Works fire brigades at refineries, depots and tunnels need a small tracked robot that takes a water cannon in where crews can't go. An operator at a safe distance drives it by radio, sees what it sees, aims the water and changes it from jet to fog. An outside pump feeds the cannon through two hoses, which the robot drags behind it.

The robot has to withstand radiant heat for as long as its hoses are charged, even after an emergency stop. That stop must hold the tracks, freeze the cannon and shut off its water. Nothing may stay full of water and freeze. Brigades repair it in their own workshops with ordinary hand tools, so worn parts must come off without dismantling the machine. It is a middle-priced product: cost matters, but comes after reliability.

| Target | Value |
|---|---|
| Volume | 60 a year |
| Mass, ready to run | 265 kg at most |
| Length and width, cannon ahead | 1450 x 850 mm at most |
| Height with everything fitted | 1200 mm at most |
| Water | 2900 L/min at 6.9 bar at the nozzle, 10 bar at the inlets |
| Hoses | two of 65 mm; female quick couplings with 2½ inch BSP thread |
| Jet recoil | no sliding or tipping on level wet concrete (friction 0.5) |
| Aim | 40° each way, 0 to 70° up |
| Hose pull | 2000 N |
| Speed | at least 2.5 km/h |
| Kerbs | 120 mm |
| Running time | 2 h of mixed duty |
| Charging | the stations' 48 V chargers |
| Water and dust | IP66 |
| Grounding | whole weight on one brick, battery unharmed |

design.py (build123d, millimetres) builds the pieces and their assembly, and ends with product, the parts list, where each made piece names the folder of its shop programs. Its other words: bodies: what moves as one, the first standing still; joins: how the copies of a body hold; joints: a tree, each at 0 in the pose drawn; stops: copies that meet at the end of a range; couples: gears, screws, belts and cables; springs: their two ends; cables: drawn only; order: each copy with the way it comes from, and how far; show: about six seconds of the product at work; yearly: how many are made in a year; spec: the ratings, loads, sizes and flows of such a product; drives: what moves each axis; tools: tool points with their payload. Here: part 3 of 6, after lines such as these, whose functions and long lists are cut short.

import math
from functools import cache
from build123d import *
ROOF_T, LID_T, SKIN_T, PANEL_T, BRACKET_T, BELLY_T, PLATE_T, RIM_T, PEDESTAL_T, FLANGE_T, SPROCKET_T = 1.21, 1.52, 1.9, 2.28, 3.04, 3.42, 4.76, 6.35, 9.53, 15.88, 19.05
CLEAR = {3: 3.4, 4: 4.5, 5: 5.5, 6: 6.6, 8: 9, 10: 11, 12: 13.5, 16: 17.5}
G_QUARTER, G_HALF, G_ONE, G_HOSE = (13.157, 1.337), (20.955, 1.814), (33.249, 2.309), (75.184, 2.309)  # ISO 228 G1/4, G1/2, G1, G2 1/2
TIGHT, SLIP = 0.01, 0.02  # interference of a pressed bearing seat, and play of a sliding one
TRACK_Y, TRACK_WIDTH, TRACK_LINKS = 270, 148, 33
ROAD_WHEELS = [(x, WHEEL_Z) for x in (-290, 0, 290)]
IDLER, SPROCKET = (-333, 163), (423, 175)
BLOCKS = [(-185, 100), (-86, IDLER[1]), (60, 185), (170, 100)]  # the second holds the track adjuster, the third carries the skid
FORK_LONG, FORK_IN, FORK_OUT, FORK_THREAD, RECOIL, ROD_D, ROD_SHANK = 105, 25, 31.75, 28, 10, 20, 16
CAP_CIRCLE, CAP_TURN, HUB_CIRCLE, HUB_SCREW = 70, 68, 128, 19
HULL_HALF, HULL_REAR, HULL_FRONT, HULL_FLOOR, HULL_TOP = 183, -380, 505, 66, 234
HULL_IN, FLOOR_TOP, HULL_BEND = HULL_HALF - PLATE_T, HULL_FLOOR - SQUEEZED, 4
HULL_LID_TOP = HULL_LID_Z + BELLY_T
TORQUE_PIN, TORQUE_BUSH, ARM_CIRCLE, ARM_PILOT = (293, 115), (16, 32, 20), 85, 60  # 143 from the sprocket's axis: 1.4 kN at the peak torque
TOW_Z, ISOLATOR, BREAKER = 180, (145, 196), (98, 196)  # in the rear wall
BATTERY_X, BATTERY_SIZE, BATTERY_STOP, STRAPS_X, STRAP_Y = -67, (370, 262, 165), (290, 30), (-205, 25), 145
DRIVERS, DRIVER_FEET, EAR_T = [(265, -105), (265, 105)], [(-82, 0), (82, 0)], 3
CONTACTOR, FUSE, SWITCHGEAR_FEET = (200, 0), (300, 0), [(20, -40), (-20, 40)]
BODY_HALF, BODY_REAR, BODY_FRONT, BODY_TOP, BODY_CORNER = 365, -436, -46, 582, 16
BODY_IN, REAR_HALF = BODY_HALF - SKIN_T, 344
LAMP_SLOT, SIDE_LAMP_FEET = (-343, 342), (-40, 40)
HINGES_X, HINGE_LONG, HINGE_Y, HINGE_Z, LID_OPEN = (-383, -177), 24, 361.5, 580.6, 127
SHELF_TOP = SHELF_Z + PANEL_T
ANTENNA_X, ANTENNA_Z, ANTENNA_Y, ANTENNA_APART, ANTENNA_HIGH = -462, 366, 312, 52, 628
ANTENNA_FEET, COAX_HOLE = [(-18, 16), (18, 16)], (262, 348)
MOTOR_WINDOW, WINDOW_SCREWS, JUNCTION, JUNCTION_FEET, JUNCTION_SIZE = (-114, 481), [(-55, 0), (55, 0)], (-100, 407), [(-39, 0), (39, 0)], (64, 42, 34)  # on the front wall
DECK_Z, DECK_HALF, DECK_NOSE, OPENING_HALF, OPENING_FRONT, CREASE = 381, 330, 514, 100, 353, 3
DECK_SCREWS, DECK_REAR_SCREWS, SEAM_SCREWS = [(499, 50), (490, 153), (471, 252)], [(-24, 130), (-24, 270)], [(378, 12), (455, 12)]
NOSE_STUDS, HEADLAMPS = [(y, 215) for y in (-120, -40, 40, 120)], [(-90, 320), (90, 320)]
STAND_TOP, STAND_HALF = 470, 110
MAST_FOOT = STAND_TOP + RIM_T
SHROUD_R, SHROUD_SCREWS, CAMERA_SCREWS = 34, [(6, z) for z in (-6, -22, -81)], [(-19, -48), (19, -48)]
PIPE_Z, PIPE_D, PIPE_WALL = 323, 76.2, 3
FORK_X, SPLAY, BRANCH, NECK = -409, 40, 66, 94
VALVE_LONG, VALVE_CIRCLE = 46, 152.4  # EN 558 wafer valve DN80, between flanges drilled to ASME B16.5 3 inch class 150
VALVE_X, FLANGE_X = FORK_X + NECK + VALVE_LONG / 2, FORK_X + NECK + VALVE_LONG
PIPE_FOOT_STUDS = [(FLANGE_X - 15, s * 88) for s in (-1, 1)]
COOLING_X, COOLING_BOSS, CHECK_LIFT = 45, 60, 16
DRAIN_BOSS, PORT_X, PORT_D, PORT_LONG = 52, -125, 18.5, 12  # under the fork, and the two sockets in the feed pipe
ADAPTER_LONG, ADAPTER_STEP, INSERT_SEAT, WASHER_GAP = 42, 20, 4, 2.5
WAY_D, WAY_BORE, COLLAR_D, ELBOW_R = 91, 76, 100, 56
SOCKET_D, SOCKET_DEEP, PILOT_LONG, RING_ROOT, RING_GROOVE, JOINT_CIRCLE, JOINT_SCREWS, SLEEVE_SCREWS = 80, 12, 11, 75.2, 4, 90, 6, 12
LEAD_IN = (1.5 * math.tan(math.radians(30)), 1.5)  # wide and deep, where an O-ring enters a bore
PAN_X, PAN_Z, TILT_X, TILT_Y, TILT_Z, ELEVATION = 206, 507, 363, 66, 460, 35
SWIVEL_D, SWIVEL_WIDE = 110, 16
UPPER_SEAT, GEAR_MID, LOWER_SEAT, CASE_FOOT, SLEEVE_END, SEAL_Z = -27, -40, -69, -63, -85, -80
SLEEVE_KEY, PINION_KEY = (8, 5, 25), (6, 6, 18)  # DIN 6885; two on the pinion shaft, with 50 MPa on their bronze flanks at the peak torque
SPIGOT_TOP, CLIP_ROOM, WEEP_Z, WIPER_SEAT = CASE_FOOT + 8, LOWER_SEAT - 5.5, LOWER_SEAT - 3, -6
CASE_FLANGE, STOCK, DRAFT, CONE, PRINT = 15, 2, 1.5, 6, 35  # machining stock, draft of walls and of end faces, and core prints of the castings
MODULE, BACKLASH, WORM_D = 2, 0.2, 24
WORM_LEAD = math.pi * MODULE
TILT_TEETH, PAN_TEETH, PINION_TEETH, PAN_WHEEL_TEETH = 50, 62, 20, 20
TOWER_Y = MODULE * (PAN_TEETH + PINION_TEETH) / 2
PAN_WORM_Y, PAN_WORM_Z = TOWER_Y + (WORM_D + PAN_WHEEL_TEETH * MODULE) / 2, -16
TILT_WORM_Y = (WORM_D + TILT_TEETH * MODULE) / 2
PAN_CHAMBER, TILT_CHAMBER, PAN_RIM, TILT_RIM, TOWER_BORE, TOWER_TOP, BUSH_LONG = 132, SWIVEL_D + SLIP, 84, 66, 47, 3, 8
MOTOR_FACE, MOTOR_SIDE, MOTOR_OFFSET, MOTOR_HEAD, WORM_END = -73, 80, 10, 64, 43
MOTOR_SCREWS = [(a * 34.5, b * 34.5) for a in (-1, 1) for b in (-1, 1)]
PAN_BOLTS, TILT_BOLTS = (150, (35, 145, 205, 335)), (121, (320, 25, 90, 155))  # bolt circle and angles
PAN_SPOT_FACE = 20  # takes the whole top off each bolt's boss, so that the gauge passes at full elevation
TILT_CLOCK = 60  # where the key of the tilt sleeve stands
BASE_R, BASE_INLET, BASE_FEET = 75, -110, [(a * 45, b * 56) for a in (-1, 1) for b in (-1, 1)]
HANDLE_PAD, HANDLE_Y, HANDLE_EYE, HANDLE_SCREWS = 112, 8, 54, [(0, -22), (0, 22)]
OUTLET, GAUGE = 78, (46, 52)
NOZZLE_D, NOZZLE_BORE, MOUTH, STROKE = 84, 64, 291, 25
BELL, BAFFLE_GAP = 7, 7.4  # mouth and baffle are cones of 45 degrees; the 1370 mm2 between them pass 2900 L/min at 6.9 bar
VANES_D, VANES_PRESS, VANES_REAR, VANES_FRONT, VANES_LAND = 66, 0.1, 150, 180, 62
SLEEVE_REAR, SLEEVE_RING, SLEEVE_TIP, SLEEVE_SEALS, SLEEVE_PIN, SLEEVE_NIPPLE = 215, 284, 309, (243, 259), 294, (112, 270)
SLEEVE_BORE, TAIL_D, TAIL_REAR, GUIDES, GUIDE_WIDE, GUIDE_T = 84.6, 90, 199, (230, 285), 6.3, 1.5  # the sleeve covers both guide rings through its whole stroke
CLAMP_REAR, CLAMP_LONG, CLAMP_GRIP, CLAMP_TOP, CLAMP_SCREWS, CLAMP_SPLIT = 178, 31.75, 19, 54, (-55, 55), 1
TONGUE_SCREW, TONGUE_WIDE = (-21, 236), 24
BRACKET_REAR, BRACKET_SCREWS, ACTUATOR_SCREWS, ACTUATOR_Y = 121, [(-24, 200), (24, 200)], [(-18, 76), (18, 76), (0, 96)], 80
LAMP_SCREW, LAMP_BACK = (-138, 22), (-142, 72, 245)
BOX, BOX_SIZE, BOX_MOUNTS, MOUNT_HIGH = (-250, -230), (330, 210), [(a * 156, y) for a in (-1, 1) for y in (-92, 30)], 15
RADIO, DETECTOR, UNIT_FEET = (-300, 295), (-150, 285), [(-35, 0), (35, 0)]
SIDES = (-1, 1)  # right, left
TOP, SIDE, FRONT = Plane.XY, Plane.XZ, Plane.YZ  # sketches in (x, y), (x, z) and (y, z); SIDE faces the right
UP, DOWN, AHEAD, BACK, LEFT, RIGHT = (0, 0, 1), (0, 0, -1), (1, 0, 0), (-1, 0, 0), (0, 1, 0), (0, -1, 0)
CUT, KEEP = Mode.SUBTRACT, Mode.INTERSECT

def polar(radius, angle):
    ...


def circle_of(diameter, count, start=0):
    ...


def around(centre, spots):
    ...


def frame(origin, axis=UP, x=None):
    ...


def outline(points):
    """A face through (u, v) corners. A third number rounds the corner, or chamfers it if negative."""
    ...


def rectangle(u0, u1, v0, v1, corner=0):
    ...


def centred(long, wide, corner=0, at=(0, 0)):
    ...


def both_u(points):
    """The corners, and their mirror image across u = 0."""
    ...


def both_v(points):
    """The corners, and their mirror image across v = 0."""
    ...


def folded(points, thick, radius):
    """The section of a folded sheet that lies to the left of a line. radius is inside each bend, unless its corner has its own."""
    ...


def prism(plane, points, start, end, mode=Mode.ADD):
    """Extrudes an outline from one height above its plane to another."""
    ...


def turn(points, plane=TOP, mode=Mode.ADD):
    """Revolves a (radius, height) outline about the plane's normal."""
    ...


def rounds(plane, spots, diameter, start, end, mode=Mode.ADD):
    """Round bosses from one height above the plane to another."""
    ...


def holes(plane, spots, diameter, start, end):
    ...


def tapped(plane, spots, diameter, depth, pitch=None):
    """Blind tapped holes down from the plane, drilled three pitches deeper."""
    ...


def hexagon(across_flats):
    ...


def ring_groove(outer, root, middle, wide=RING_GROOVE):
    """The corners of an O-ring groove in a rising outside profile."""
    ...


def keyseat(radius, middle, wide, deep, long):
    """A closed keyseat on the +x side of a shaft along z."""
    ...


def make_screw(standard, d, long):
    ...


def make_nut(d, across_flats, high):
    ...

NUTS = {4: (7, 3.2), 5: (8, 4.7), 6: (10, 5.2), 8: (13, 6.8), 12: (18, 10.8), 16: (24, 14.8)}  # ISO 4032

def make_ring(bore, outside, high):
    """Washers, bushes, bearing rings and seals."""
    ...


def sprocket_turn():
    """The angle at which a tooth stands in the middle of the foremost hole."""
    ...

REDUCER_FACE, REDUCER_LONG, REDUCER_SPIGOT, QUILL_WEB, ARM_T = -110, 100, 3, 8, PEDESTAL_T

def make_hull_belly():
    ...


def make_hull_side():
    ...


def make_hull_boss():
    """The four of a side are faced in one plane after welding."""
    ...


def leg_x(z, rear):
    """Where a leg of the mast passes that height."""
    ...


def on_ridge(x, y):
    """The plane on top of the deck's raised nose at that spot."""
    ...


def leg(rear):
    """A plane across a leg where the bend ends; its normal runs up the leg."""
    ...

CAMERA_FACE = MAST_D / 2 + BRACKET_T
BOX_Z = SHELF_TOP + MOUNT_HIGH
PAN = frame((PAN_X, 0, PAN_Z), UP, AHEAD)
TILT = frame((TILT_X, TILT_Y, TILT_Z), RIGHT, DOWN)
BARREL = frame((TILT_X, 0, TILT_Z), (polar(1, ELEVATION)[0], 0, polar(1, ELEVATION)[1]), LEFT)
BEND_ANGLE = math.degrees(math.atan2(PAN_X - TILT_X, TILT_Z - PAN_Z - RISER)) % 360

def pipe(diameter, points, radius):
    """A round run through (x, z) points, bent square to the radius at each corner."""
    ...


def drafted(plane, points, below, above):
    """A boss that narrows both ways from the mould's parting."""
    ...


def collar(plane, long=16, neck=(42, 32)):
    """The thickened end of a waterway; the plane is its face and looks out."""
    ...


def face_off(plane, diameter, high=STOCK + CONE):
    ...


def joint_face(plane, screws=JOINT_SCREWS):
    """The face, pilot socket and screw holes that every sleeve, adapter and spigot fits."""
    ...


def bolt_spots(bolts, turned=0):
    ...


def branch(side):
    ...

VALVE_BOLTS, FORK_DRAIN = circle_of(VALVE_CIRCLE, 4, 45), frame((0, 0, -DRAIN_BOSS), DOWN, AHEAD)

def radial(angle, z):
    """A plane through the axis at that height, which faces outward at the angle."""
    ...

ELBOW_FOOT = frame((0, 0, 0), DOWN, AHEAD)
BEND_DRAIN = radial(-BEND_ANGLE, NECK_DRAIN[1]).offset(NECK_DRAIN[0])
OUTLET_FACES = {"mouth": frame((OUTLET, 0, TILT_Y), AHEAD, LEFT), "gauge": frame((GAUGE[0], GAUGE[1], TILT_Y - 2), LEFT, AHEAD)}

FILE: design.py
def outlet_elbow_blank():
    with BuildPart() as blank:
        pipe(WAY_D, [(0, 0), (0, TILT_Y), (OUTLET, TILT_Y)], ELBOW_R)
        collar(ELBOW_FOOT, 15, (40, 26))
        collar(OUTLET_FACES["mouth"], 14, (43, 21))
        turn([(0, -25), (14, -25), (13, STOCK), (0, STOCK + 1)], OUTLET_FACES["gauge"])
    return blank.part


def outlet_elbow_core():
    with BuildPart() as core:
        pipe(WAY_BORE, [(0, -PRINT), (0, TILT_Y), (OUTLET + PRINT, TILT_Y)], ELBOW_R)
    return core.part


@cache
def make_outlet_elbow():
    with BuildPart() as elbow:
        add(outlet_elbow_blank())
        add(outlet_elbow_core(), mode=CUT)
        joint_face(ELBOW_FOOT, SLEEVE_SCREWS)
        joint_face(OUTLET_FACES["mouth"])
        face_off(OUTLET_FACES["gauge"], 30)
        holes(OUTLET_FACES["gauge"], [(0, 0)], G_QUARTER[0], -24, 0)
    return elbow.part


# Each worm lies along x of its housing, and its x points at the wheel. The motor's x points to where its case is offset.
PAN_WORM, TILT_WORM = frame((0, -PAN_WORM_Y, PAN_WORM_Z), AHEAD, LEFT), frame((0, -TILT_WORM_Y, GEAR_MID), AHEAD, LEFT)
PAN_MOTOR, TILT_MOTOR = frame((MOTOR_FACE, -PAN_WORM_Y, PAN_WORM_Z), AHEAD, DOWN), TILT_WORM.offset(MOTOR_FACE)
HOUSING_TOP, TOWER, WORM_SEAT, WORM_WAY, BUSH_FLOOR = 1, TOP.shift_origin((0, -TOWER_Y, 0)), 36, 31.5, GEAR_MID - 11.5 - BUSH_LONG
WORM_NIPPLES = [frame(worm.origin, RIGHT, AHEAD).offset(21) for worm in (PAN_WORM, TILT_WORM)]


def worm_tube(worm, motor):
    """The tube round a worm and the flange for its motor, as cast."""
    half, centre = MOTOR_SIDE / 2, motor.from_local_coords(Vector(MOTOR_OFFSET, 0, 0))
    turn([(0, MOTOR_FACE + 1), (21, MOTOR_FACE + 1), (21, WORM_END + STOCK), (0, WORM_END + STOCK + 1)], worm)
    drafted(TOP.offset(worm.origin.Z), rectangle(MOTOR_FACE - STOCK - 1, MOTOR_FACE + 6.4, centre.Y - half - 1, centre.Y + half + 1),
            half + worm.origin.Z - centre.Z, half - worm.origin.Z + centre.Z)


def housing_core(chamber):
    with BuildPart() as core:
        wide = chamber / 2 - 2.5
        turn([(0, CASE_FOOT - 16), (wide - 2, CASE_FOOT - 16), (wide, CASE_FOOT - STOCK), (wide, UPPER_SEAT - 2.5, 3), (48, UPPER_SEAT - 2.5), (48, HOUSING_TOP + STOCK),
              (46, HOUSING_TOP + 16), (0, HOUSING_TOP + 16)])
    return core.part


def housing_bores(chamber, worm, motor, nipple):
    """The gear chamber, the seat of the upper 6916, and the worm's way: its 6804 floats, and its 6201 lies between a shoulder and a circlip."""
    seat, shoulder, small = (SWIVEL_D - TIGHT) / 2, UPPER_SEAT + SWIVEL_WIDE, 16 + SLIP / 2
    mouth = [(seat, UPPER_SEAT, -0.8)] if chamber > SWIVEL_D + 2 else [(seat, UPPER_SEAT)]
    turn([(0, CASE_FOOT - 5), (chamber / 2 + 0.8, CASE_FOOT - 5), (chamber / 2 + 0.8, CASE_FOOT), (chamber / 2, CASE_FOOT + 0.8), (chamber / 2, UPPER_SEAT), *mouth, (seat, shoulder),
          (50.6, shoulder), (50.6, 6), (0, 6)], mode=CUT)
    face_off(frame(motor.origin, -motor.z_dir), 140)
    face_off(worm.offset(WORM_END), 46, 30)
    turn([(0, MOTOR_FACE), (small + 0.6, MOTOR_FACE), (small, MOTOR_FACE + 0.6), (small, WORM_BACK + 7.5), (WORM_WAY / 2, WORM_BACK + 7.5), (WORM_WAY / 2, WORM_SEAT - 14), (13, WORM_SEAT - 14),
          (13, WORM_SEAT - 10), (small, WORM_SEAT - 10), (small, WORM_SEAT), (16.85, WORM_SEAT), (16.85, WORM_SEAT + 1.3), (small, WORM_SEAT + 1.3), (small, WORM_END - 0.6),
          (small + 0.6, WORM_END), (0, WORM_END)], worm, CUT)
    holes(motor, around((MOTOR_OFFSET, 0), MOTOR_SCREWS), 5, 0, 6.5)
    holes(nipple, [(0, 0)], 6, -8, 1)


def pan_housing_blank():
    foot, top = CASE_FOOT - STOCK, HOUSING_TOP + STOCK
    with BuildPart() as blank:
        turn([(0, foot), (72, foot), (73.3, PAN_WORM_Z), (61.5, -11, 3), (61, top), (0, top)])
        turn([(0, foot), (30, foot), (31.3, PAN_WORM_Z), (30.5, TOWER_TOP + STOCK), (0, TOWER_TOP + STOCK)], TOWER)
        for x, y in bolt_spots(PAN_BOLTS):
            turn([(0, foot), (8, foot), (9.3, PAN_WORM_Z), (8.8, PAN_WORM_Z + 3), (0, PAN_WORM_Z + 3)], TOP.shift_origin((x, y, 0)))
        worm_tube(PAN_WORM, PAN_MOTOR)
    return blank.part


@cache
def make_pan_housing():
    with BuildPart() as housing:
        add(pan_housing_blank())
        add(housing_core(PAN_CHAMBER), mode=CUT)
        holes(TOP, [(0, 0)], 2 * PAN_RIM + 2, CASE_FOOT - 5, CASE_FOOT)
        holes(TOWER, [(0, 0)], 64, CASE_FOOT - 5, CASE_FOOT)
        housing_bores(PAN_CHAMBER, PAN_WORM, PAN_MOTOR, WORM_NIPPLES[0])
        turn([(0, WIPER_SEAT), (SWIVEL_D / 2, WIPER_SEAT), (SWIVEL_D / 2, HOUSING_TOP + STOCK - 0.8), (SWIVEL_D / 2 + 0.8, HOUSING_TOP + STOCK), (SWIVEL_D / 2 + 0.8, 6), (0, 6)], mode=CUT)
        face_off(TOWER.offset(TOWER_TOP), 64)
        turn([(0, BUSH_FLOOR), (8, BUSH_FLOOR), (8, GEAR_MID - 11), (TOWER_BORE / 2, GEAR_MID - 11), (TOWER_BORE / 2, TOWER_TOP), (0, TOWER_TOP)], TOWER, CUT)
        holes(TOP, bolt_spots(PAN_BOLTS), CLEAR[6], CASE_FOOT, PAN_WORM_Z + 4)
        holes(TOP, bolt_spots(PAN_BOLTS), PAN_SPOT_FACE, PAN_WORM_Z - 1, 0)
    return housing.part


def tilt_housing_blank():
    foot, top = CASE_FOOT - STOCK, HOUSING_TOP + STOCK
    with BuildPart() as blank:
        turn([(0, foot), (65.7, foot), (66.4, GEAR_MID), (65.2, top), (0, top)])
        worm_tube(TILT_WORM, TILT_MOTOR)
    return blank.part

@cache
def make_tilt_housing():
    """Both 6916 lie in its bore, and the lower one pilots it on the return bend."""
    with BuildPart() as housing:
        add(tilt_housing_blank())
        add(housing_core(TILT_CHAMBER), mode=CUT)
        holes(TOP, [(0, 0)], 132.6, CASE_FOOT - 5, CASE_FOOT)
        holes(TOP, [(0, 0)], 132.6, HOUSING_TOP, HOUSING_TOP + 5)
        housing_bores(TILT_CHAMBER, TILT_WORM, TILT_MOTOR, WORM_NIPPLES[1])
        tapped(frame((0, 0, CASE_FOOT), DOWN, AHEAD), [(x, -y) for x, y in bolt_spots(TILT_BOLTS)], 6, 16)
    return housing.part


# ---- Swivels and their gearing

PILOT_D = SOCKET_D - 0.08


@cache
def make_swivel_sleeve():
    journal, clip, shoulder = 40 + TIGHT / 2, LOWER_SEAT - 2.6, UPPER_SEAT + SWIVEL_WIDE
    with BuildPart() as sleeve:
        turn([(35, SLEEVE_END), (PILOT_D / 2 - LEAD_IN[0], SLEEVE_END), (PILOT_D / 2, SLEEVE_END + LEAD_IN[1]), (PILOT_D / 2, clip), (38.25, clip), (38.25, LOWER_SEAT), (journal, LOWER_SEAT),
              (journal, shoulder), (43, shoulder), (43, -10), (COLLAR_D / 2, -10, -0.5), (COLLAR_D / 2, 0, -0.5), (PILOT_D / 2, 0),
              *ring_groove(PILOT_D, RING_ROOT, 5.5), (PILOT_D / 2, PILOT_LONG, -1), (35, PILOT_LONG)])
        holes(TOP, circle_of(JOINT_CIRCLE, SLEEVE_SCREWS), CLEAR[4], -10, 0)
        holes(TOP, circle_of(JOINT_CIRCLE, SLEEVE_SCREWS), 7.6, shoulder, -5.5)
        keyseat(40, GEAR_MID, SLEEVE_KEY[0], 2.5, SLEEVE_KEY[2])
    return sleeve.part


def gear_rim(teeth, wide):
    """Involute teeth of 20 degrees about z = 0, one of them on +x."""
    pitch, pressure = MODULE * teeth / 2, math.radians(20)
    base, root, tip = pitch * math.cos(pressure), pitch - 1.25 * MODULE, pitch + MODULE
    involute = lambda angle: math.tan(angle) - angle
    half = lambda r: math.degrees((math.pi / 2 - BACKLASH / MODULE) / teeth + involute(pressure) - involute(math.acos(min(base / r, 1))))
    radii = [root + (tip - root) * k / 5 for k in range(6)]
    edges = []
    for middle in (360 * k / teeth for k in range(teeth)):
        rising, falling = ([polar(r, middle + way * half(r)) for r in radii] for way in SIDES)
        edges += [Edge.make_spline([Vector(p) for p in rising]), Edge.make_three_point_arc(rising[-1], polar(tip, middle), falling[-1]), Edge.make_spline([Vector(p) for p in falling[::-1]]),
                  Edge.make_three_point_arc(falling[0], polar(root, middle + 180 / teeth), polar(root, middle + 360 / teeth - half(root)))]
    extrude(Face(Wire(edges)), wide / 2, both=True)


def worm_rim(teeth, wide):
    """A throated rim about z = 0 with a tooth on +x. Each gap is the room that the right-hand worm sweeps as it rolls by."""
    pitch, crest = MODULE * teeth / 2, WORM_D / 2 + 1.25 * MODULE
    centres, outside = pitch + WORM_D / 2, pitch + 1.4 * MODULE

    def flank(r, z, way):
        reach, angles = math.acos(min((centres - math.sqrt(crest ** 2 - z ** 2)) / r, 1)), []
        for roll in (reach * k / 30 for k in range(-30, 31)):
            near = centres - r * math.cos(roll)
            half = WORM_LEAD / 4 + BACKLASH / 2 - (math.hypot(near, z) - WORM_D / 2) * math.tan(math.radians(20))
            angles.append(roll + (WORM_LEAD * math.atan2(z, near) / math.tau - r * math.sin(roll) + way * half) / pitch)
        return Vector(*polar(r, math.degrees(way * max(way * angle for angle in angles))), z)

    def section(z):
        root = centres - math.sqrt(crest ** 2 - z ** 2)
        left, right = ([flank(root + (outside + 0.5 - root) * part, z, way) for part in (0, 0.1, 0.3, 0.6, 1)] for way in SIDES)
        return Wire([Edge.make_spline(left), Edge.make_line(left[-1], right[-1]), Edge.make_spline(right[::-1]), Edge.make_line(right[0], left[0])])

    gap = Solid.make_loft([section((wide / 2 + 0.2) * k / 2) for k in range(-2, 3)])
    rounds(TOP, [(0, 0)], 2 * outside, -wide / 2, wide / 2)
    Torus(centres, WORM_D / 2 - MODULE, mode=CUT)
    with PolarLocations(0, teeth, 180 / teeth):
        add(gap, mode=CUT)


GEAR_WIDE, GEAR_HUB, PINION_WIDE, PAN_WHEEL_WIDE, WHEEL_BORE = 16, UPPER_SEAT - GEAR_MID, 20, 14, 20


def sleeve_gear(rim, teeth):
    """Its hub spaces the two bearings."""
    with BuildPart() as gear:
        rim(teeth, GEAR_WIDE)
        rounds(TOP, [(0, 0)], 88.5, -GEAR_HUB, GEAR_HUB)
        turn(both_v([(0, GEAR_HUB), (40.53, GEAR_HUB), (40.03, GEAR_HUB - 0.5)]), mode=CUT)
        prism(TOP, rectangle(0, 42.7, -4, 4), -GEAR_HUB, GEAR_HUB, CUT)
    return gear.part


@cache
def make_pan_gear():
    return sleeve_gear(gear_rim, PAN_TEETH)


@cache
def make_tilt_wheel():  # 290 MPa on its flanks at the rated torque, and 350 on the pan wheel's; the bronze bears 425
    return sleeve_gear(worm_rim, TILT_TEETH)


@cache
def make_pan_wheel():
    hub, half = GEAR_MID + PINION_WIDE / 2 - PAN_WORM_Z, PINION_KEY[0] / 2
    with BuildPart() as wheel:
        worm_rim(PAN_WHEEL_TEETH, PAN_WHEEL_WIDE)
        rounds(TOP, [(0, 0)], 34, hub, 0)
        holes(TOP, [(0, 0)], WHEEL_BORE, hub, PAN_WHEEL_WIDE)
        prism(TOP, rectangle(-12.8, 12.8, -half, half), hub, PAN_WHEEL_WIDE, CUT)
    return wheel.part


PINION_FOOT, PINION_SHOULDER, PINION_JOURNAL, PINION_SEAT = -10.8 - BUSH_LONG, PAN_WORM_Z + PAN_WHEEL_WIDE / 2 - GEAR_MID, 11.96, WHEEL_BORE + 2 * TIGHT
KEY_MID, KEY_FLOOR = (PINION_WIDE / 2 + PINION_SHOULDER) / 2, WHEEL_BORE / 2 - 3.5


@cache
def make_pinion_shaft():
    journal, seat = PINION_JOURNAL / 2, PINION_SEAT / 2
    with BuildPart() as shaft:
        gear_rim(PINION_TEETH, PINION_WIDE)
        turn([(0, PINION_FOOT), (journal, PINION_FOOT, -0.6), (journal, -10.8), (8, -10.8), (8, 0), (seat, 0), (seat, PINION_SHOULDER, -0.4), (journal, PINION_SHOULDER),
              (journal, PINION_SHOULDER + 10, -0.6), (0, PINION_SHOULDER + 10)])
        for way in SIDES:
            prism(FRONT, centred(PINION_KEY[0], PINION_KEY[2], PINION_KEY[0] / 2, (0, KEY_MID)), way * KEY_FLOOR, way * WHEEL_BORE, CUT)
    return shaft.part


CAP_UNDER = PAN_WORM_Z + PAN_WHEEL_WIDE / 2 + 0.2


@cache
def make_tower_cap():
    spigot = TOWER_BORE / 2 + 0.035
    with BuildPart() as cap:
        turn([(8, CAP_UNDER, -0.3), (spigot, CAP_UNDER, -5), (spigot, TOWER_TOP), (26, TOWER_TOP), (26, TOWER_TOP + 4, -1), (0, TOWER_TOP + 4), (0, CAP_UNDER + 12), (8, CAP_UNDER + 12)])
    return cap.part


WORM_HALF, WORM_BACK, WORM_TIP, MOTOR_PILOT, MOTOR_SHAFT, NUT_FLATS = 20, MOTOR_FACE + 4, 56, 3.5, 22, 19.05
WORM_ROOT, WORM_CREST, WORM_BEVEL = WORM_D / 2 - 1.25 * MODULE, WORM_D / 2 + MODULE, 4  # the bevel takes the thin ends off the thread
WORM_NECK, NUT_PIN = WORM_ROOT - 0.3, WORM_END + 8
WORM_BLANK = [(0, -WORM_HALF), (WORM_NECK, -WORM_HALF), (WORM_CREST, WORM_BEVEL - WORM_HALF), (WORM_CREST, WORM_HALF - WORM_BEVEL), (WORM_NECK, WORM_HALF), (0, WORM_HALF)]


@cache
def make_worm():
    gap = lambda r: WORM_LEAD / 4 + (r - WORM_D / 2) * math.tan(math.radians(20))
    groove = SIDE * outline(both_v([(r, gap(r)) for r in (WORM_ROOT, WORM_CREST + 0.5)]))
    one_turn = Solid.sweep(groove, Wire([Edge.make_helix(WORM_LEAD, WORM_LEAD, WORM_D / 2)]), is_frenet=True)
    big, small = 10 + TIGHT / 2, 6 + TIGHT / 2
    with BuildPart() as worm:
        turn(WORM_BLANK)
        for k in range(-4, 4):
            add(Pos(0, 0, k * WORM_LEAD) * one_turn, mode=CUT)
        turn([(0, WORM_BACK + 0.5), (big, WORM_BACK + 0.5, -0.5), (big, WORM_BACK + 7), (11.5, WORM_BACK + 7), (11.5, -WORM_HALF - 12), (WORM_NECK, -WORM_HALF - 12), (WORM_NECK, WORM_SEAT - 10),
              (small, WORM_SEAT - 10), (small, WORM_SEAT - 0.5), (3.9, WORM_SEAT - 0.5), (3.9, WORM_SEAT + 3), (5, WORM_SEAT + 3), (5, WORM_TIP, -1), (0, WORM_TIP)])
        holes(TOP, [(0, 0)], 12, WORM_BACK, WORM_BACK + MOTOR_SHAFT + 2)
        prism(TOP, rectangle(0, 7.8, -2, 2), WORM_BACK, WORM_BACK + MOTOR_SHAFT - 4, CUT)
        holes(SIDE, [(0, NUT_PIN)], 3, -6, 6)
    return worm.part


@cache
def make_override_nut():
    """Clamps the worm's thrust bearing and, being pinned, turns the worm either way under a spanner when the power is off."""
    with BuildPart() as nut:
        prism(TOP, hexagon(NUT_FLATS), WORM_END + 2, WORM_TIP + 2)
        turn([(0, WORM_SEAT), (8.5, WORM_SEAT, -0.5), (8.5, WORM_END + 2), (0, WORM_END + 2)])  # the lip seal runs on it
        holes(TOP, [(0, 0)], 10, WORM_SEAT, WORM_TIP + 2)
        holes(SIDE, [(0, NUT_PIN)], 3, -10, 10)  # reamed through nut and worm together once it is tight
    return nut.part


def finned(reach):
    """Seven cooling fins on each side of a motor."""
    side = [p for v in range(-21, 22, 7) for p in ((reach(v) - 4, v - 1.8), (reach(v), v - 1.8), (reach(v), v + 1.8), (reach(v) - 4, v + 1.8))][1:-1]
    return [(u * c - v * s, u * s + v * c) for c, s in ((1, 0), (0, 1), (-1, 0), (0, -1)) for u, v in side]


@cache
def make_gearmotor():
    half, back = MOTOR_SIDE / 2, -MOTOR_HEAD
    case = TOP.shift_origin((MOTOR_OFFSET, 0, 0))
    with BuildPart() as motor:
        prism(case, centred(MOTOR_SIDE, MOTOR_SIDE, 4), back, -15)
        prism(case, centred(MOTOR_SIDE - 3, MOTOR_SIDE - 3, 4), -15, -14)
        prism(case, centred(MOTOR_SIDE, MOTOR_SIDE, 4), -14, 0)
        for start in (back - 72, back - 35.5):  # the two halves of its case, and their seam
            prism(case, finned(lambda v: half), start, start + 35.5)
        prism(case, finned(lambda v: half - 0.8), back - 36.5, back - 35.5)
        prism(case, finned(lambda v: math.sqrt(half * half - v * v)), back - 100, back - 72)
        rounds(case, [(0, 0)], MOTOR_SIDE - 12, back - 102, back - 100)
        rounds(case, circle_of(82, 4, 45), 6, back - 75, back - 72)  # heads of the tie screws
        rounds(TOP, [(0, 0)], 31.95, 0, MOTOR_PILOT)
        turn([(0, -14), (6.05, -14), (6.05, MOTOR_PILOT - 1), (13, MOTOR_PILOT - 1), (13, MOTOR_PILOT), (0, MOTOR_PILOT)], mode=CUT)
        holes(case, MOTOR_SCREWS, CLEAR[5], back, 0)
    return motor.part


MOTOR_GLAND = frame((-50, -18, -134), BACK)


@cache
def make_tilt_motor():
    with BuildPart() as motor:
        add(make_gearmotor())
        turn([(0, 0), (4, 0), (7, -4), (7, -12), (5.5, -12), (5.5, -32), (0, -32)], MOTOR_GLAND)
        prism(MOTOR_GLAND, hexagon(15), -20, -15)
        rounds(TOP.shift_origin((MOTOR_OFFSET, 0, 0)), [(0, 0)], 60, -MOTOR_HEAD - 136, -MOTOR_HEAD - 101)  # brake
        rounds(frame((MOTOR_OFFSET, 0, -MOTOR_HEAD - 120), RIGHT), [(0, 0)], 6, 25, 46)  # its release lever
    return motor.part


@cache
def make_motor_shaft():
    with BuildPart() as shaft:
        rounds(TOP, [(0, 0)], 11.98, -13.9, MOTOR_PILOT + MOTOR_SHAFT)
        prism(TOP, rectangle(0, 7.5, -1.99, 1.99), MOTOR_PILOT + 2, MOTOR_PILOT + MOTOR_SHAFT - 5)
    return shaft.part


@cache
def make_grease_nipple():
    with BuildPart() as nipple:
        turn([(0, -4.5), (3, -4.5), (3, 3), (2, 4), (3.2, 6.5), (2, 9), (0, 9)])
        prism(TOP, hexagon(7), 0, 3)
    return nipple.part


@cache
def make_nipple_cap():
    with BuildPart() as cap:
        turn([(3.1, 3.5), (6, 3.5), (6, 11, 2), (0, 11), (0, 9), (3.1, 9)])
    return cap.part


@cache
def make_wiper():
    """Pressed into the top of the pan housing; its lip runs on the sleeve's flange."""
    case, lip = SWIVEL_D / 2 + 0.05, COLLAR_D / 2 - 0.3
    with BuildPart() as wiper:
        turn([(51, 0), (case, 0), (case, 7), (52, 7), (lip, 5), (lip, 4), (51, 2)])
    return wiper.part


@cache
def make_dust_seal():
    """V-ring 100."""
    with BuildPart() as seal:
        turn([(COLLAR_D / 2 - 1.2, HOUSING_TOP + 1.5), (56.5, HOUSING_TOP), (56.5, HOUSING_TOP + 1.5), (55, HOUSING_TOP + 7, 2), (COLLAR_D / 2 - 1.2, HOUSING_TOP + 7)])
    return seal.part


@cache
def make_handle_bracket():
    with BuildPart() as bracket:
        with BuildSketch(SIDE) as section:
            add(outline(both_u([(28, 0), (28, 11), (12, 11, 4.2), (10, HANDLE_EYE)])))
            with Locations((0, HANDLE_EYE)):
                Circle(18)
            fillet(section.vertices().filter_by_position(Axis.Y, 30, 45), 8)
        extrude(amount=12, both=True)
        holes(SIDE, [(0, HANDLE_EYE)], CLEAR[10], -12, 12)
        holes(TOP, [(v, u) for u, v in HANDLE_SCREWS], CLEAR[5], 0, 11)
    return bracket.part


@cache
def make_grip():
    with BuildPart() as grip:
        turn([(0, 0), (10, 0), (10, 8), (13, 14), (14, 104, 6), (0, 104)])
        holes(TOP, circle_of(30, 10), 4, 20, 104)
        tapped(frame((0, 0, 0), DOWN), [(0, 0)], 10, 20)
    return grip.part


@cache
def make_drain_cock():
    with BuildPart() as cock:
        turn([(0, -12), (G_HALF[0] / 2, -12), (G_HALF[0] / 2, 0), (15, 0), (15, 14), (19, 16), (19, 34), (21, 34), (21, 46, -2), (7, 46), (7, 30), (0, 30)])
    return cock.part


@cache
def make_drain_valve():
    """At each low point of the waterway: pressure shuts it, as drawn, and its spring opens it when the hoses are off."""
    with BuildPart() as valve:
        prism(TOP, hexagon(17), 0, 6)
        turn([(0, -7), (G_QUARTER[0] / 2, -7), (G_QUARTER[0] / 2, 0), (7.5, 0), (7.5, 18, -1), (3, 18), (3, 10), (0, 10)])
    return valve.part


@cache
def make_pressure_sensor():
    with BuildPart() as sensor:
        prism(TOP, hexagon(22), 0, 9)
        turn([(0, -10), (G_QUARTER[0] / 2, -10), (G_QUARTER[0] / 2, 0), (10.5, 0), (10.5, 42, 1), (6, 42), (6, 56), (0, 56)])
    return sensor.part


@cache
def make_blanking_plug():
    with BuildPart() as plug:
        rounds(TOP, [(0, 0)], G_ONE[0], -11, 0)
        rounds(TOP, [(0, 0)], 46, 0, 3)
        prism(TOP, hexagon(38), 3, 15)
    return plug.part


@cache
def make_gauge():
    with BuildPart() as gauge:
        turn([(0, -11), (G_QUARTER[0] / 2, -11), (G_QUARTER[0] / 2, 0), (9, 0), (9, 4), (23, 4, 3), (23, 21), (25, 21), (25, 26, 1.5), (21, 26), (21, 24), (0, 24)])
    return gauge.part


# ---- Feed line

ADAPTER_HEAD, RIB_D, RIB_WIDE = 8, 106, 9
ADAPTER_BLANK = [(32, -PILOT_LONG), (PILOT_D / 2, -PILOT_LONG, -1), *ring_groove(PILOT_D, RING_ROOT, -5.5), (PILOT_D / 2, 0), (RIB_D / 2, 0, -0.5), (RIB_D / 2, ADAPTER_LONG, -2.5),
                 (G_HOSE[0] / 2, ADAPTER_LONG, -1.5), (G_HOSE[0] / 2, ADAPTER_STEP + 5), (38.3, ADAPTER_STEP + 5), (38.3, ADAPTER_STEP)]
INLET_BLANK, OUTLET_BLANK = [*ADAPTER_BLANK, (35, ADAPTER_STEP), (35, INSERT_SEAT), (32, INSERT_SEAT)], [*ADAPTER_BLANK, (32, ADAPTER_STEP)]


def ribbed_adapter(blank):
    """ISO 228 G2 1/2 female, with a rib over each screw."""
    with BuildPart() as adapter:
        turn(blank)
        with BuildSketch(TOP.offset(-PILOT_LONG)) as ribbed:
            with PolarLocations(0, JOINT_SCREWS // 2, angular_range=180):
                Rectangle(RIB_D + 12, RIB_WIDE)
            Circle(COLLAR_D / 2)
            fillet([corner for corner in ribbed.vertices() if Vector(corner).length < COLLAR_D / 2 + 1], 5.7)
        extrude(amount=PILOT_LONG + ADAPTER_LONG, mode=KEEP)
        holes(TOP, circle_of(JOINT_CIRCLE, JOINT_SCREWS), CLEAR[4], 0, ADAPTER_HEAD)
        holes(TOP, circle_of(JOINT_CIRCLE, JOINT_SCREWS), 7.6, ADAPTER_HEAD, ADAPTER_LONG)
    return adapter.part


@cache
def make_thread_adapter():
    """On both inlets, with a pocket for the check valve."""
    return ribbed_adapter(INLET_BLANK)


@cache
def make_outlet_adapter():
    """Its plain step backs the whole of the nozzle's washer."""
    return ribbed_adapter(OUTLET_BLANK)


SPIGOT_END, COUPLING_LONG = ADAPTER_STEP + WASHER_GAP, 80


@cache
def make_coupling():
    """65 mm female quick coupling with its rubber bumper."""
    thread = G_HOSE[0] / 2
    with BuildPart() as coupling:
        turn([(30, SPIGOT_END), (thread, SPIGOT_END), (thread, ADAPTER_LONG), (46, ADAPTER_LONG), (46, 48), (50, 48), (50, 54), (54, 54, 3), (54, COUPLING_LONG, 9), (35, COUPLING_LONG, 2),
              (35, 74), (39, 74), (39, 62), (34, 62), (34, 52), (30, 52)])
    return coupling.part


@cache
def make_coupling_catch():
    with BuildPart() as catch:
        revolve(SIDE * outline([(31.5, 62), (39, 62), (39, 74), (36, 74)]), Axis.Z, 55)
    return catch.part


@cache
def make_check_body():
    with BuildPart() as body:
        turn([(27, -PILOT_LONG), (31.9, -PILOT_LONG), (31.9, INSERT_SEAT), (34.9, INSERT_SEAT), (34.9, ADAPTER_STEP), (27, ADAPTER_STEP)])
        prism(TOP, centred(60, 4), 0, 16)
        rounds(TOP, [(0, 0)], 14, 0, 16)
        holes(TOP, [(0, 0)], 8.1, 0, 16)
    return body.part


@cache
def make_check_poppet():
    with BuildPart() as poppet:
        turn([(0, -PILOT_LONG - 6), (29.5, -PILOT_LONG - 3), (29.5, -PILOT_LONG), (4, -PILOT_LONG), (4, 16 + CHECK_LIFT), (6, 16 + CHECK_LIFT), (6, 19 + CHECK_LIFT), (0, 19 + CHECK_LIFT)])
    return poppet.part


@cache
def make_valve_body():
    """Along x, with its stem and actuator along +y. Four lugs centre it on the bolts."""
    half, stem = VALVE_LONG / 2, frame((0, 0, 0), LEFT, AHEAD)
    with BuildPart() as body:
        rounds(FRONT, [(0, 0)], 127, -half, half)
        rounds(FRONT, VALVE_BOLTS, 34, -7, 7)
        holes(FRONT, VALVE_BOLTS, 17, -7, 7)
        rounds(stem, [(0, 0)], 32, 0, 146)
        prism(stem, centred(100, 96, 10), 146, 240)
        holes(FRONT, [(0, 0)], 78, -half, half)
        holes(stem, [(0, 0)], 14.05, -52, 170)
    return body.part


@cache
def make_valve_disc():
    with BuildPart() as disc:
        Sphere(38.98)
        prism(FRONT, centred(80, 80), -4, 4, KEEP)
        rounds(frame((0, 0, 0), LEFT, AHEAD), [(0, 0)], 14, -51.95, 169.95)
    return disc.part


SPIGOT_FACE = 30
PIPE_SOLE, PIPE_REAR, PIPE_FRONT = HULL_LID_TOP + RIM_T, FLANGE_X + FLANGE_T, PAN_X + BASE_INLET - SPIGOT_FACE


@cache
def make_pipe_flange():
    with BuildPart() as plate:
        prism(FRONT, both_u([(78, PIPE_SOLE - PIPE_Z, 3), (78, 78, 20)]), 0, FLANGE_T)
        holes(FRONT, [(0, 0)], 70, 0, FLANGE_T)
        holes(FRONT, VALVE_BOLTS, CLEAR[16], 0, FLANGE_T)
    return plate.part


@cache
def make_pipe_foot():
    with BuildPart() as foot:
        prism(TOP, rectangle(FLANGE_X - 30, PIPE_REAR, -100, 100, 5), HULL_LID_TOP, PIPE_SOLE)
        for x, y in PIPE_FOOT_STUDS:  # slots: the pipe slides into its socket
            prism(TOP, centred(25, CLEAR[8], CLEAR[8] / 2, (x + 6, y)), HULL_LID_TOP, PIPE_SOLE, CUT)
    return foot.part


@cache
def make_feed_pipe():
    """Its upper socket takes the pressure sensor, its lower one a drain valve."""
    with BuildPart() as tube:
        turn(rectangle(PIPE_D / 2 - PIPE_WALL, PIPE_D / 2, 0, PIPE_FRONT - PIPE_REAR))
        holes(FRONT, [(0, PORT_X - PIPE_REAR)], PORT_D, -PIPE_D, PIPE_D)
    return tube.part


@cache
def make_pipe_spigot():
    """Its flange ties the pipe to the monitor against 5 kN of pressure."""
    back, tip = SPIGOT_FACE - ADAPTER_HEAD, SPIGOT_FACE + PILOT_LONG
    with BuildPart() as spigot:
        turn([(35, 0), (PIPE_D / 2, 0), (PIPE_D / 2, back, 2), (COLLAR_D / 2, back, -0.5), (COLLAR_D / 2, SPIGOT_FACE, -0.5), (PILOT_D / 2, SPIGOT_FACE),
              *ring_groove(PILOT_D, RING_ROOT, SPIGOT_FACE + 5.5), (PILOT_D / 2, tip, -1), (35, tip)])
        holes(TOP, circle_of(JOINT_CIRCLE, JOINT_SCREWS), CLEAR[4], back, SPIGOT_FACE)
    return spigot.part


# ---- Nozzle, built along the barrel: z forward, y up, x to the left

ADAPTER_END, CLAMP_FRONT = OUTLET + ADAPTER_LONG, CLAMP_REAR + CLAMP_LONG
STEM_REAR, STEM_THREAD, BAFFLE_NECK, BAFFLE_R = VANES_FRONT, 24, 7.5, 35
BAFFLE_REAR = MOUTH - BELL + BAFFLE_GAP * math.sqrt(2) - NOZZLE_BORE / 2 + BAFFLE_NECK
BAFFLE_RIM = BAFFLE_REAR + BAFFLE_R - BAFFLE_NECK
BAFFLE_FRONT, SPANNER_HOLES = BAFFLE_RIM + 11, circle_of(28, 2)
SEAL_ROOT, GUIDE_ROOT = SLEEVE_BORE - 4.9, SLEEVE_BORE - 2 * GUIDE_T


@cache
def make_nozzle_body():
    thread, outer, seat, land = G_HOSE[0] / 2, NOZZLE_D / 2, VANES_D / 2, VANES_LAND / 2
    rear, front = (ring_groove(NOZZLE_D, GUIDE_ROOT, z, GUIDE_WIDE) for z in GUIDES)
    seals = [p for z in SLEEVE_SEALS for p in ring_groove(NOZZLE_D, SEAL_ROOT, z)]
    with BuildPart() as body:
        turn([(seat + 0.2, OUTLET + SPIGOT_END), (thread, OUTLET + SPIGOT_END, -1.5), (thread, ADAPTER_END - 5), (35.8, ADAPTER_END - 5), (35.8, ADAPTER_END), (outer, ADAPTER_END, -0.5),
              *rear, *seals, *front, (outer, MOUTH, -1), (NOZZLE_BORE / 2, MOUTH, -BELL), (NOZZLE_BORE / 2, VANES_FRONT + 30), (land, VANES_FRONT + 20), (land, VANES_FRONT),
              (seat, VANES_FRONT), (seat, VANES_REAR), (seat + 0.2, VANES_REAR - 1)])
    return body.part


@cache
def make_guide_ring():
    with BuildPart() as ring:
        turn(rectangle(GUIDE_ROOT / 2, SLEEVE_BORE / 2 - 0.04, 0.1 - GUIDE_WIDE / 2, GUIDE_WIDE / 2 - 0.1))
        prism(TOP, rectangle(0, SLEEVE_BORE, -1.5, 1.5), -GUIDE_WIDE, GUIDE_WIDE, CUT)
    return ring.part


@cache
def make_straightener():
    """Its four vanes carry the baffle's stem."""
    rim = (VANES_D + VANES_PRESS) / 2
    with BuildPart() as vanes:
        turn([(5, VANES_REAR), (rim, VANES_REAR, -0.5), (rim, VANES_FRONT, -0.5), (5, VANES_FRONT)])
        with BuildSketch(TOP.offset(VANES_REAR)):
            Circle(VANES_LAND / 2 - 0.5)
            Circle(10, mode=CUT)
            Rectangle(70, 3, mode=CUT)
            Rectangle(3, 70, mode=CUT)
            fillet(vertices(), 4.2)
        extrude(amount=VANES_FRONT - VANES_REAR, mode=CUT)
    return vanes.part


@cache
def make_baffle_stem():
    tail = STEM_REAR - STEM_THREAD
    with BuildPart() as stem:
        turn([(0, tail), (5, tail, -1), (5, STEM_REAR - 2.5), (3.9, STEM_REAR - 2.5), (3.9, STEM_REAR), (7.14, STEM_REAR), (7.14, BAFFLE_REAR), (3.9, BAFFLE_REAR),
              (3.9, BAFFLE_REAR + 2.5), (5, BAFFLE_REAR + 2.5), (5, BAFFLE_REAR + 15, -1), (0, BAFFLE_REAR + 15)])
    return stem.part


@cache
def make_baffle():
    with BuildPart() as baffle:
        turn([(0, BAFFLE_REAR), (BAFFLE_NECK, BAFFLE_REAR), (BAFFLE_R, BAFFLE_RIM), (BAFFLE_R, BAFFLE_RIM + 8), (20, BAFFLE_FRONT), (0, BAFFLE_FRONT)])
        tapped(frame((0, 0, BAFFLE_REAR), DOWN), [(0, 0)], 10, 17)
        holes(TOP, SPANNER_HOLES, 5, BAFFLE_FRONT - 6, BAFFLE_FRONT)
    return baffle.part


SLEEVE_TOP, SLEEVE_MOUTH, SPOT_FACE = 65, 56, 0.4
FOG_TEETH, SLEEVE_PAD = circle_of(2 * SLEEVE_MOUTH, 20, 9), frame((0, SLEEVE_TOP, SLEEVE_PIN), LEFT, UP)
NIPPLE_PAD = radial(*SLEEVE_NIPPLE).offset(50)


@cache
def make_pattern_sleeve():
    bore = SLEEVE_BORE / 2
    with BuildPart() as sleeve:
        turn([(bore + 0.8, TAIL_REAR), (TAIL_D / 2, TAIL_REAR, -0.4), (TAIL_D / 2, SLEEVE_REAR), (50, SLEEVE_REAR, -1), (50, SLEEVE_RING - 8), (SLEEVE_TOP - 3, SLEEVE_RING),
              (SLEEVE_TOP, SLEEVE_RING + 3), (SLEEVE_TOP, SLEEVE_TIP, 4), (SLEEVE_MOUTH, SLEEVE_TIP), (bore, MOUTH + 2), (bore, TAIL_REAR + 2.5)])
        holes(NIPPLE_PAD, [(0, 0)], 6, -10, 1)
        holes(TOP, FOG_TEETH, 9, SLEEVE_TIP - 6, SLEEVE_TIP)
        holes(SLEEVE_PAD, [(0, 0)], 13, -SPOT_FACE, 1)
        tapped(SLEEVE_PAD, [(0, 0)], 6, 12)
    return sleeve.part


CLAMP_MID, CLAMP_EAR = CLAMP_REAR + CLAMP_GRIP / 2, 12


@cache
def make_lamp_clamp():
    low = CLAMP_SPLIT / 2
    with BuildPart() as clamp:
        prism(TOP, [(-154, 9, 6), (-90, 9, 20), (-70, low, 20), (62, low), (62, 34, 8), (38, CLAMP_TOP, 8), (-66, CLAMP_TOP, 12), (-100, 36, 20), (-154, 36, 6)], CLAMP_REAR, CLAMP_FRONT)
        holes(TOP, [(0, 0)], NOZZLE_D, CLAMP_REAR, CLAMP_FRONT)
        holes(TOP, [(0, 0)], TAIL_D + 1.5, CLAMP_REAR + CLAMP_GRIP, CLAMP_FRONT)  # over the sleeve's tail
        holes(TOP, [LAMP_SCREW], CLEAR[8], CLAMP_REAR, CLAMP_FRONT)
        tapped(SIDE.offset(-low), [(x, CLAMP_MID) for x in CLAMP_SCREWS], 6, 15)
        tapped(frame((0, CLAMP_TOP, 0), LEFT, BACK), [(-x, z) for x, z in BRACKET_SCREWS], 5, 9)
    return clamp.part


@cache
def make_clamp_cap():
    low = -CLAMP_SPLIT / 2
    with BuildPart() as cap:
        with BuildSketch(TOP.offset(CLAMP_REAR)) as section:
            Circle(NOZZLE_D / 2 + 4)
            Rectangle(124, 2 * CLAMP_EAR)
            fillet([corner for corner in section.vertices() if abs(corner.X) < NOZZLE_D / 2 + 4], 6)
            Circle(NOZZLE_D / 2, mode=CUT)
            add(outline(rectangle(-70, 70, low, 70)), mode=CUT)
        extrude(amount=CLAMP_GRIP)
        holes(SIDE, [(x, CLAMP_MID) for x in CLAMP_SCREWS], CLEAR[6], 0, CLAMP_EAR)
    return cap.part


@cache
def make_actuator_bracket():
    edge, tip = TONGUE_SCREW[0] + TONGUE_WIDE / 2, TONGUE_SCREW[1] + TONGUE_WIDE / 2
    with BuildPart() as bracket:
        prism(FRONT, folded([(CLAMP_TOP, tip), (CLAMP_TOP, BRACKET_REAR), (135, BRACKET_REAR)], PLATE_T, 5), -33, 42)
        prism(TOP, [(-33, 0), (33, 0), (33, 85), (42, 96, 10), (42, 128, 18), (4, 128, 18), (4, 106, 3), (-33, 106, 14)], BRACKET_REAR, tip, KEEP)
        prism(SIDE, [(-33, BRACKET_REAR), (42, BRACKET_REAR), (42, CLAMP_FRONT), (edge, CLAMP_FRONT, 6), (edge, tip, 8), (-33, tip, 8)], -135, 0, KEEP)
        holes(SIDE, [TONGUE_SCREW], 6, -CLAMP_TOP - PLATE_T, -CLAMP_TOP)
        holes(TOP, ACTUATOR_SCREWS, CLEAR[5], BRACKET_REAR, BRACKET_REAR + PLATE_T)
        holes(SIDE, BRACKET_SCREWS, CLEAR[5], -CLAMP_TOP - PLATE_T, -CLAMP_TOP)
    return bracket.part


ACTUATOR_REAR, PISTON = BRACKET_REAR + PLATE_T, 215
ACTUATOR_GLAND = (-72, 104, 135)


@cache
def make_actuator():
    rod, motor = TOP.shift_origin((0, ACTUATOR_Y, 0)), frame((0, 74, 157), BACK, UP)
    with BuildPart() as actuator:
        prism(TOP, rectangle(-28, 28, 64, 104, 6), ACTUATOR_REAR, 188)
        prism(TOP, rectangle(-44, 12, 102, 114, 2), 138, 186)
        holes(SIDE, around((-16, 162), [(a * 23, b * 19) for a in SIDES for b in SIDES]), 4, -114, -112)  # the cover's sunk screws
        rounds(FRONT, [(y, z) for y in (70, 98) for z in (ACTUATOR_REAR + 5, 183)], 6, -31, -28)  # heads of the gearbox's screws
        turn([(0, 20), (12, 20), (12, 34), (22, 34), (22, 45), (27, 45), (27, 52), (24, 52), (24, 104, 1.5), (0, 104)], motor)
        with BuildSketch(motor.offset(52)), PolarLocations(24, 16):  # cooling ribs
            Rectangle(5.5, 3)
        extrude(amount=50)
        turn([(0, 0), (7, 0, -2), (7, 14), (11, 14), (11, 40, 2), (0, 40)], Plane(ACTUATOR_GLAND))  # cable gland
        prism(Plane(ACTUATOR_GLAND), hexagon(17), 4, 12)
        turn([(0, 180), (13, 180), (13, 256), (11, 256), (11, 278, -1), (0, 278)], rod)
        turn([(0, PISTON), (10, PISTON), (10, PISTON + 8 + STROKE), (8.05, PISTON + 8 + STROKE), (8.05, 278), (0, 278)], rod, CUT)
        tapped(frame((0, 0, ACTUATOR_REAR), DOWN, BACK), [(-x, y) for x, y in ACTUATOR_SCREWS], 5, 10)
    return actuator.part


ROD_FLAT = 5


@cache
def make_actuator_rod():
    rod, eye = TOP.shift_origin((0, ACTUATOR_Y, 0)), SLEEVE_PIN
    with BuildPart() as ram:
        turn([(0, PISTON), (9.95, PISTON), (9.95, PISTON + 8), (8, PISTON + 8), (8, eye + 9, -1), (0, eye + 9)], rod)
        for s in SIDES:
            prism(rod, centred(20, 10, at=(0, s * (ROD_FLAT + 5))), eye - 10, eye + 10, CUT)
        holes(SIDE, [(0, eye)], 6.2, -ACTUATOR_Y - 8, 8 - ACTUATOR_Y)
    return ram.part


@cache
def make_rod_spacer():
    return make_ring(6.2, 12.7, ACTUATOR_Y - ROD_FLAT - SLEEVE_TOP + SPOT_FACE)


@cache
def make_inline_plug():
    with BuildPart() as plug:
        turn(both_v([(2.6, 27), (4.5, 27), (6, 16), (7.5, 16), (7.5, 4), (8.5, 4)]))
    return plug.part


@cache
def make_cable_splitter():
    """The main lead runs through it along z, and a branch leaves on +x."""
    with BuildPart() as splitter:
        add(make_inline_plug())
        rounds(FRONT, [(0, 10)], 9, 5, 12)
    return splitter.part


LAMP = frame(LAMP_BACK, (0, -polar(1, ELEVATION)[1], polar(1, ELEVATION)[0]), AHEAD)
LAMP_GLAND = Plane(LAMP.location * Pos(-8, -28, -8))


@cache
def make_work_lamp():
    with BuildPart() as lamp:
        turn([(0, 0), (38, 0), (42, 4), (44, 26), (47, 28), (61, 78), (63, 78), (63, 86), (0, 86)], LAMP)
        for u in range(-28, 29, 8):  # cooling fins
            prism(LAMP, centred(3.5, 100, at=(u, 0)), 0, 17, CUT)
        for turned in range(15, 360, 45):
            prism(Plane(LAMP.location * Rot(0, 0, turned) * SIDE.location), [(44, 29), (50, 29), (62.8, 77), (57, 77)], -1.5, 1.5)
        turn([(0, 0), (4, 0), (5, 2), (8, 2), (8, -1), (11, -1), (11, 18), (0, 18)], Plane(LAMP.location * Pos(4, 15)))  # breather
        turn([(0, 0), (4, 0), (6, 3), (6, 26), (0, 26)], LAMP_GLAND)
        prism(TOP, centred(28, 26, 4, LAMP_SCREW), CLAMP_FRONT, CLAMP_FRONT + 44)
        rounds(FRONT, [(LAMP_SCREW[1], CLAMP_FRONT + 26)], 9, LAMP_SCREW[0] - 18, LAMP_SCREW[0] + 18)  # the pivot of its foot
        tapped(frame((*LAMP_SCREW, CLAMP_FRONT), DOWN), [(0, 0)], 8, 15)
    return lamp.part


@cache
def make_lamp_cover():
    with BuildPart() as cover:
        turn([(63, 78), (67, 78), (67, 94, 6), (0, 99), (0, 96), (63, 91)], LAMP)
        for turned in range(52, 360, 90):  # clips
            prism(Plane(LAMP.location * Rot(0, 0, turned) * SIDE.location), [(64, 66), (67.5, 68), (68.5, 82), (65, 82)], -14, 14)
    return cover.part


# ---- Places


def at(origin, axis=UP, x=None):
    return frame(origin, axis, x).location


def spots(place, points=((0, 0),), lift=0):
    return [place * Pos(u, v, lift) for u, v in points]


def lay(piece, places):
    return [place * piece for place in places]


def in_track(points, turned=0):
    """At (x, z) points in the middle of the right track, then the left, with z outward."""
    return [at((x, s * TRACK_Y, z), (0, s, 0), AHEAD) * Rot(0, 0, -s * turned) for s in SIDES for x, z in points]


def each_at(places, points=((0, 0),), lift=0):
    return [p for place in places for p in spots(place, points, lift)]


def flipped(places):
    return [place * Rot(180, 0, 0) for place in places]


def behind(places, thick):
    """On the far side of so much sheet."""
    return each_at(flipped(places), lift=thick)


def both_ends(places):
    return [place * Rot(turned, 0, 0) for place in places for turned in (0, 180)]


def on_flanks(points, out):
    """At (x, z) points on the right of the robot, then the left, facing out."""
    return [at((x, s * out, z), (0, s, 0), AHEAD) for s in SIDES for x, z in points]


def on_rear(points):
    return [at((BODY_REAR, y, z), BACK, LEFT) for y, z in points]


def below(points, z):
    return [at((x, y, z), DOWN, AHEAD) for x, y in points]


def on_front_wall(points):
    return [at((BODY_FRONT, y, z), AHEAD, LEFT) for y, z in points]


def worm_turn(wheel_turn, teeth):
    """How far a worm is turned to mesh with its wheel."""
    return Rot(0, 0, teeth * (270 - wheel_turn) % 360)


HOME = Location()

WHEELS, IDLERS, CAPS, SHAFTS = in_track(ROAD_WHEELS), in_track([IDLER]), in_track([SPROCKET], CAP_TURN), in_track([SPROCKET], sprocket_turn())
RODS = [at((IDLER[0] + FORK_LONG, s * TRACK_Y, IDLER[1]), AHEAD, UP) for s in SIDES]
HINGES = [Pos(x, s * HINGE_Y, HINGE_Z) * Rot(0, 0, 90 + 90 * s) for s in SIDES for x in HINGES_X]
ANTENNAS = [Pos(ANTENNA_X, s * ANTENNA_Y + t * ANTENNA_APART / 2, ANTENNA_Z) for s in SIDES for t in SIDES]
SIDE_LAMPS = [Pos(LAMP_SLOT[0], s * (BODY_IN - 13), SHELF_TOP) for s in SIDES]
BOX_PLACE, CAMERA_PLACE, FORK_PLACE = Pos(*BOX, BOX_Z), leg(False).location, Pos(FORK_X, 0, PIPE_Z)
INLETS = [FORK_PLACE * branch(s).location for s in SIDES]
PAN_PLACE, TILT_PLACE, GUN = PAN.location, TILT.location, BARREL.location
PAN_OUT, TILT_OUT, BEND_PLACE = PAN_PLACE * Rot(0, 0, 90), TILT_PLACE * Rot(0, 0, 90 + ELEVATION), TILT_PLACE * Rot(0, 0, BEND_ANGLE)
SLEEVES, CASES = [PAN_OUT, TILT_OUT * Rot(0, 0, TILT_CLOCK)], [PAN_PLACE, TILT_PLACE]
PINION_TURN = 180 / PINION_TEETH
PINION = PAN_PLACE * TOWER.location * Rot(0, 0, PINION_TURN)
WORM_BORES = [PAN_PLACE * PAN_WORM.location, TILT_PLACE * TILT_WORM.location]
WORMS = [WORM_BORES[0] * worm_turn(PINION_TURN, PAN_WHEEL_TEETH), WORM_BORES[1] * worm_turn(90 + ELEVATION + TILT_CLOCK, TILT_TEETH)]
MOTORS = [PAN_PLACE * PAN_MOTOR.location, TILT_PLACE * TILT_MOTOR.location]
ADAPTERS = [*INLETS, TILT_OUT * OUTLET_FACES["mouth"].location]
HANDLE, TONGUE = Pos(PAN_X, HANDLE_Y, PAN_Z + HANDLE_PAD), GUN * at((TONGUE_SCREW[0], CLAMP_TOP + PLATE_T, TONGUE_SCREW[1]), LEFT)
INLINE_PLUGS = [((350, 178, 540), Vector(AHEAD)), ((408, 46, 586), Vector(-3, -7, -18).normalized()), ((449, -158, 573), Vector(-11, 0, -19).normalized())]  # two splitters, and the lamp's plug
SPLITTERS = [at(middle, way, way.cross(Vector(LEFT)).normalized()) for middle, way in INLINE_PLUGS[:2]]
JOINT_SPOTS, SLEEVE_SPOTS = circle_of(JOINT_CIRCLE, JOINT_SCREWS), circle_of(JOINT_CIRCLE, SLEEVE_SCREWS)
REDUCERS, TORQUE_PINS = in_track([SPROCKET]), flipped(on_flanks([TORQUE_PIN], HULL_IN))
TORQUE_ARMS = [at((SPROCKET[0], s * (TRACK_Y + REDUCER_FACE + ARM_T / 2), SPROCKET[1]), RIGHT, AHEAD) for s in SIDES]
HOSE_ELBOWS = [at((FORK_X + COOLING_X, 0, PIPE_Z + COOLING_BOSS), UP, RIGHT), at((leg_x(MAST_FOOT, True), 0, STAND_TOP), DOWN, AHEAD)]
HULL_SWITCHES = [at((HULL_REAR + BELLY_T, y, z), BACK, LEFT) for y, z in (ISOLATOR, BREAKER)]
WINDOW_SPOTS, JUNCTION_SPOTS = on_front_wall(around(MOTOR_WINDOW, WINDOW_SCREWS)), on_front_wall(around(JUNCTION, JUNCTION_FEET))
PORTS = [at((PORT_X, 0, PIPE_Z), way, AHEAD) * Pos(0, 0, PIPE_D / 2 - PIPE_WALL) for way in (UP, DOWN)]
DRAINS = [FORK_PLACE * FORK_DRAIN.location, PORTS[1] * Pos(0, 0, PORT_LONG), at((leg_x(MAST_FOOT, False), 0, STAND_TOP), DOWN, AHEAD), BEND_PLACE * BEND_DRAIN.location]
NIPPLES = [*[case * pad.location for case, pad in zip(CASES, WORM_NIPPLES)], GUN * NIPPLE_PAD.location]
DECK_FRONT = spots(HOME, [(x, s * y) for s in SIDES for x, y in DECK_SCREWS], DECK_Z)
DECK_REAR, SEAM = spots(HOME, [(x, s * y) for s in SIDES for x, y in DECK_REAR_SCREWS], DECK_Z), [on_ridge(*p).location for p in SEAM_SCREWS]
STRAP_FEET = [(x, s * STRAP_Y) for x in STRAPS_X for s in SIDES]
NOSE_FEET = [at((HULL_FRONT, y, z), AHEAD) for y, z in NOSE_STUDS]
ANTENNA_SPOTS = on_rear([p for s in SIDES for p in around((s * ANTENNA_Y, ANTENNA_Z), ANTENNA_FEET)])
SHROUD_SPOTS, CAMERA_SPOTS = [CAMERA_PLACE * p for p in on_flanks(SHROUD_SCREWS, SHROUD_R)], spots(CAMERA_PLACE * FRONT.location, CAMERA_SCREWS, CAMERA_FACE)
SPIGOT = at((PIPE_FRONT + SPIGOT_FACE, 0, PIPE_Z), BACK, UP)
FLOOR_UNITS = [p for c in DRIVERS for p in around(c, DRIVER_FEET)] + [p for c in (CONTACTOR, FUSE) for p in around(c, SWITCHGEAR_FEET)]
SHELF_UNITS = [(LAMP_SLOT[0] + u, s * (BODY_IN - 13)) for s in SIDES for u in SIDE_LAMP_FEET] + [p for c in (RADIO, DETECTOR) for p in around(c, UNIT_FEET)]

if __name__ == "__main__":
    cap_screw, button_screw, hex_bolt = (lambda d, long, kind=kind: make_screw(kind, d, long) for kind in ("ISO4762", "ISO7380", "ISO4017"))
    nut = lambda d: make_nut(d, *NUTS[d])
    assembly = Compound(children=[
        HOME * make_hull_belly(),  # Hull belly-1
        *[Pos(0, s * (HULL_HALF - PLATE_T / 2), 0) * make_hull_side() for s in SIDES],  # Hull side
        *lay(make_hull_boss(), on_flanks(BLOCKS, HULL_HALF)),  # Hull boss
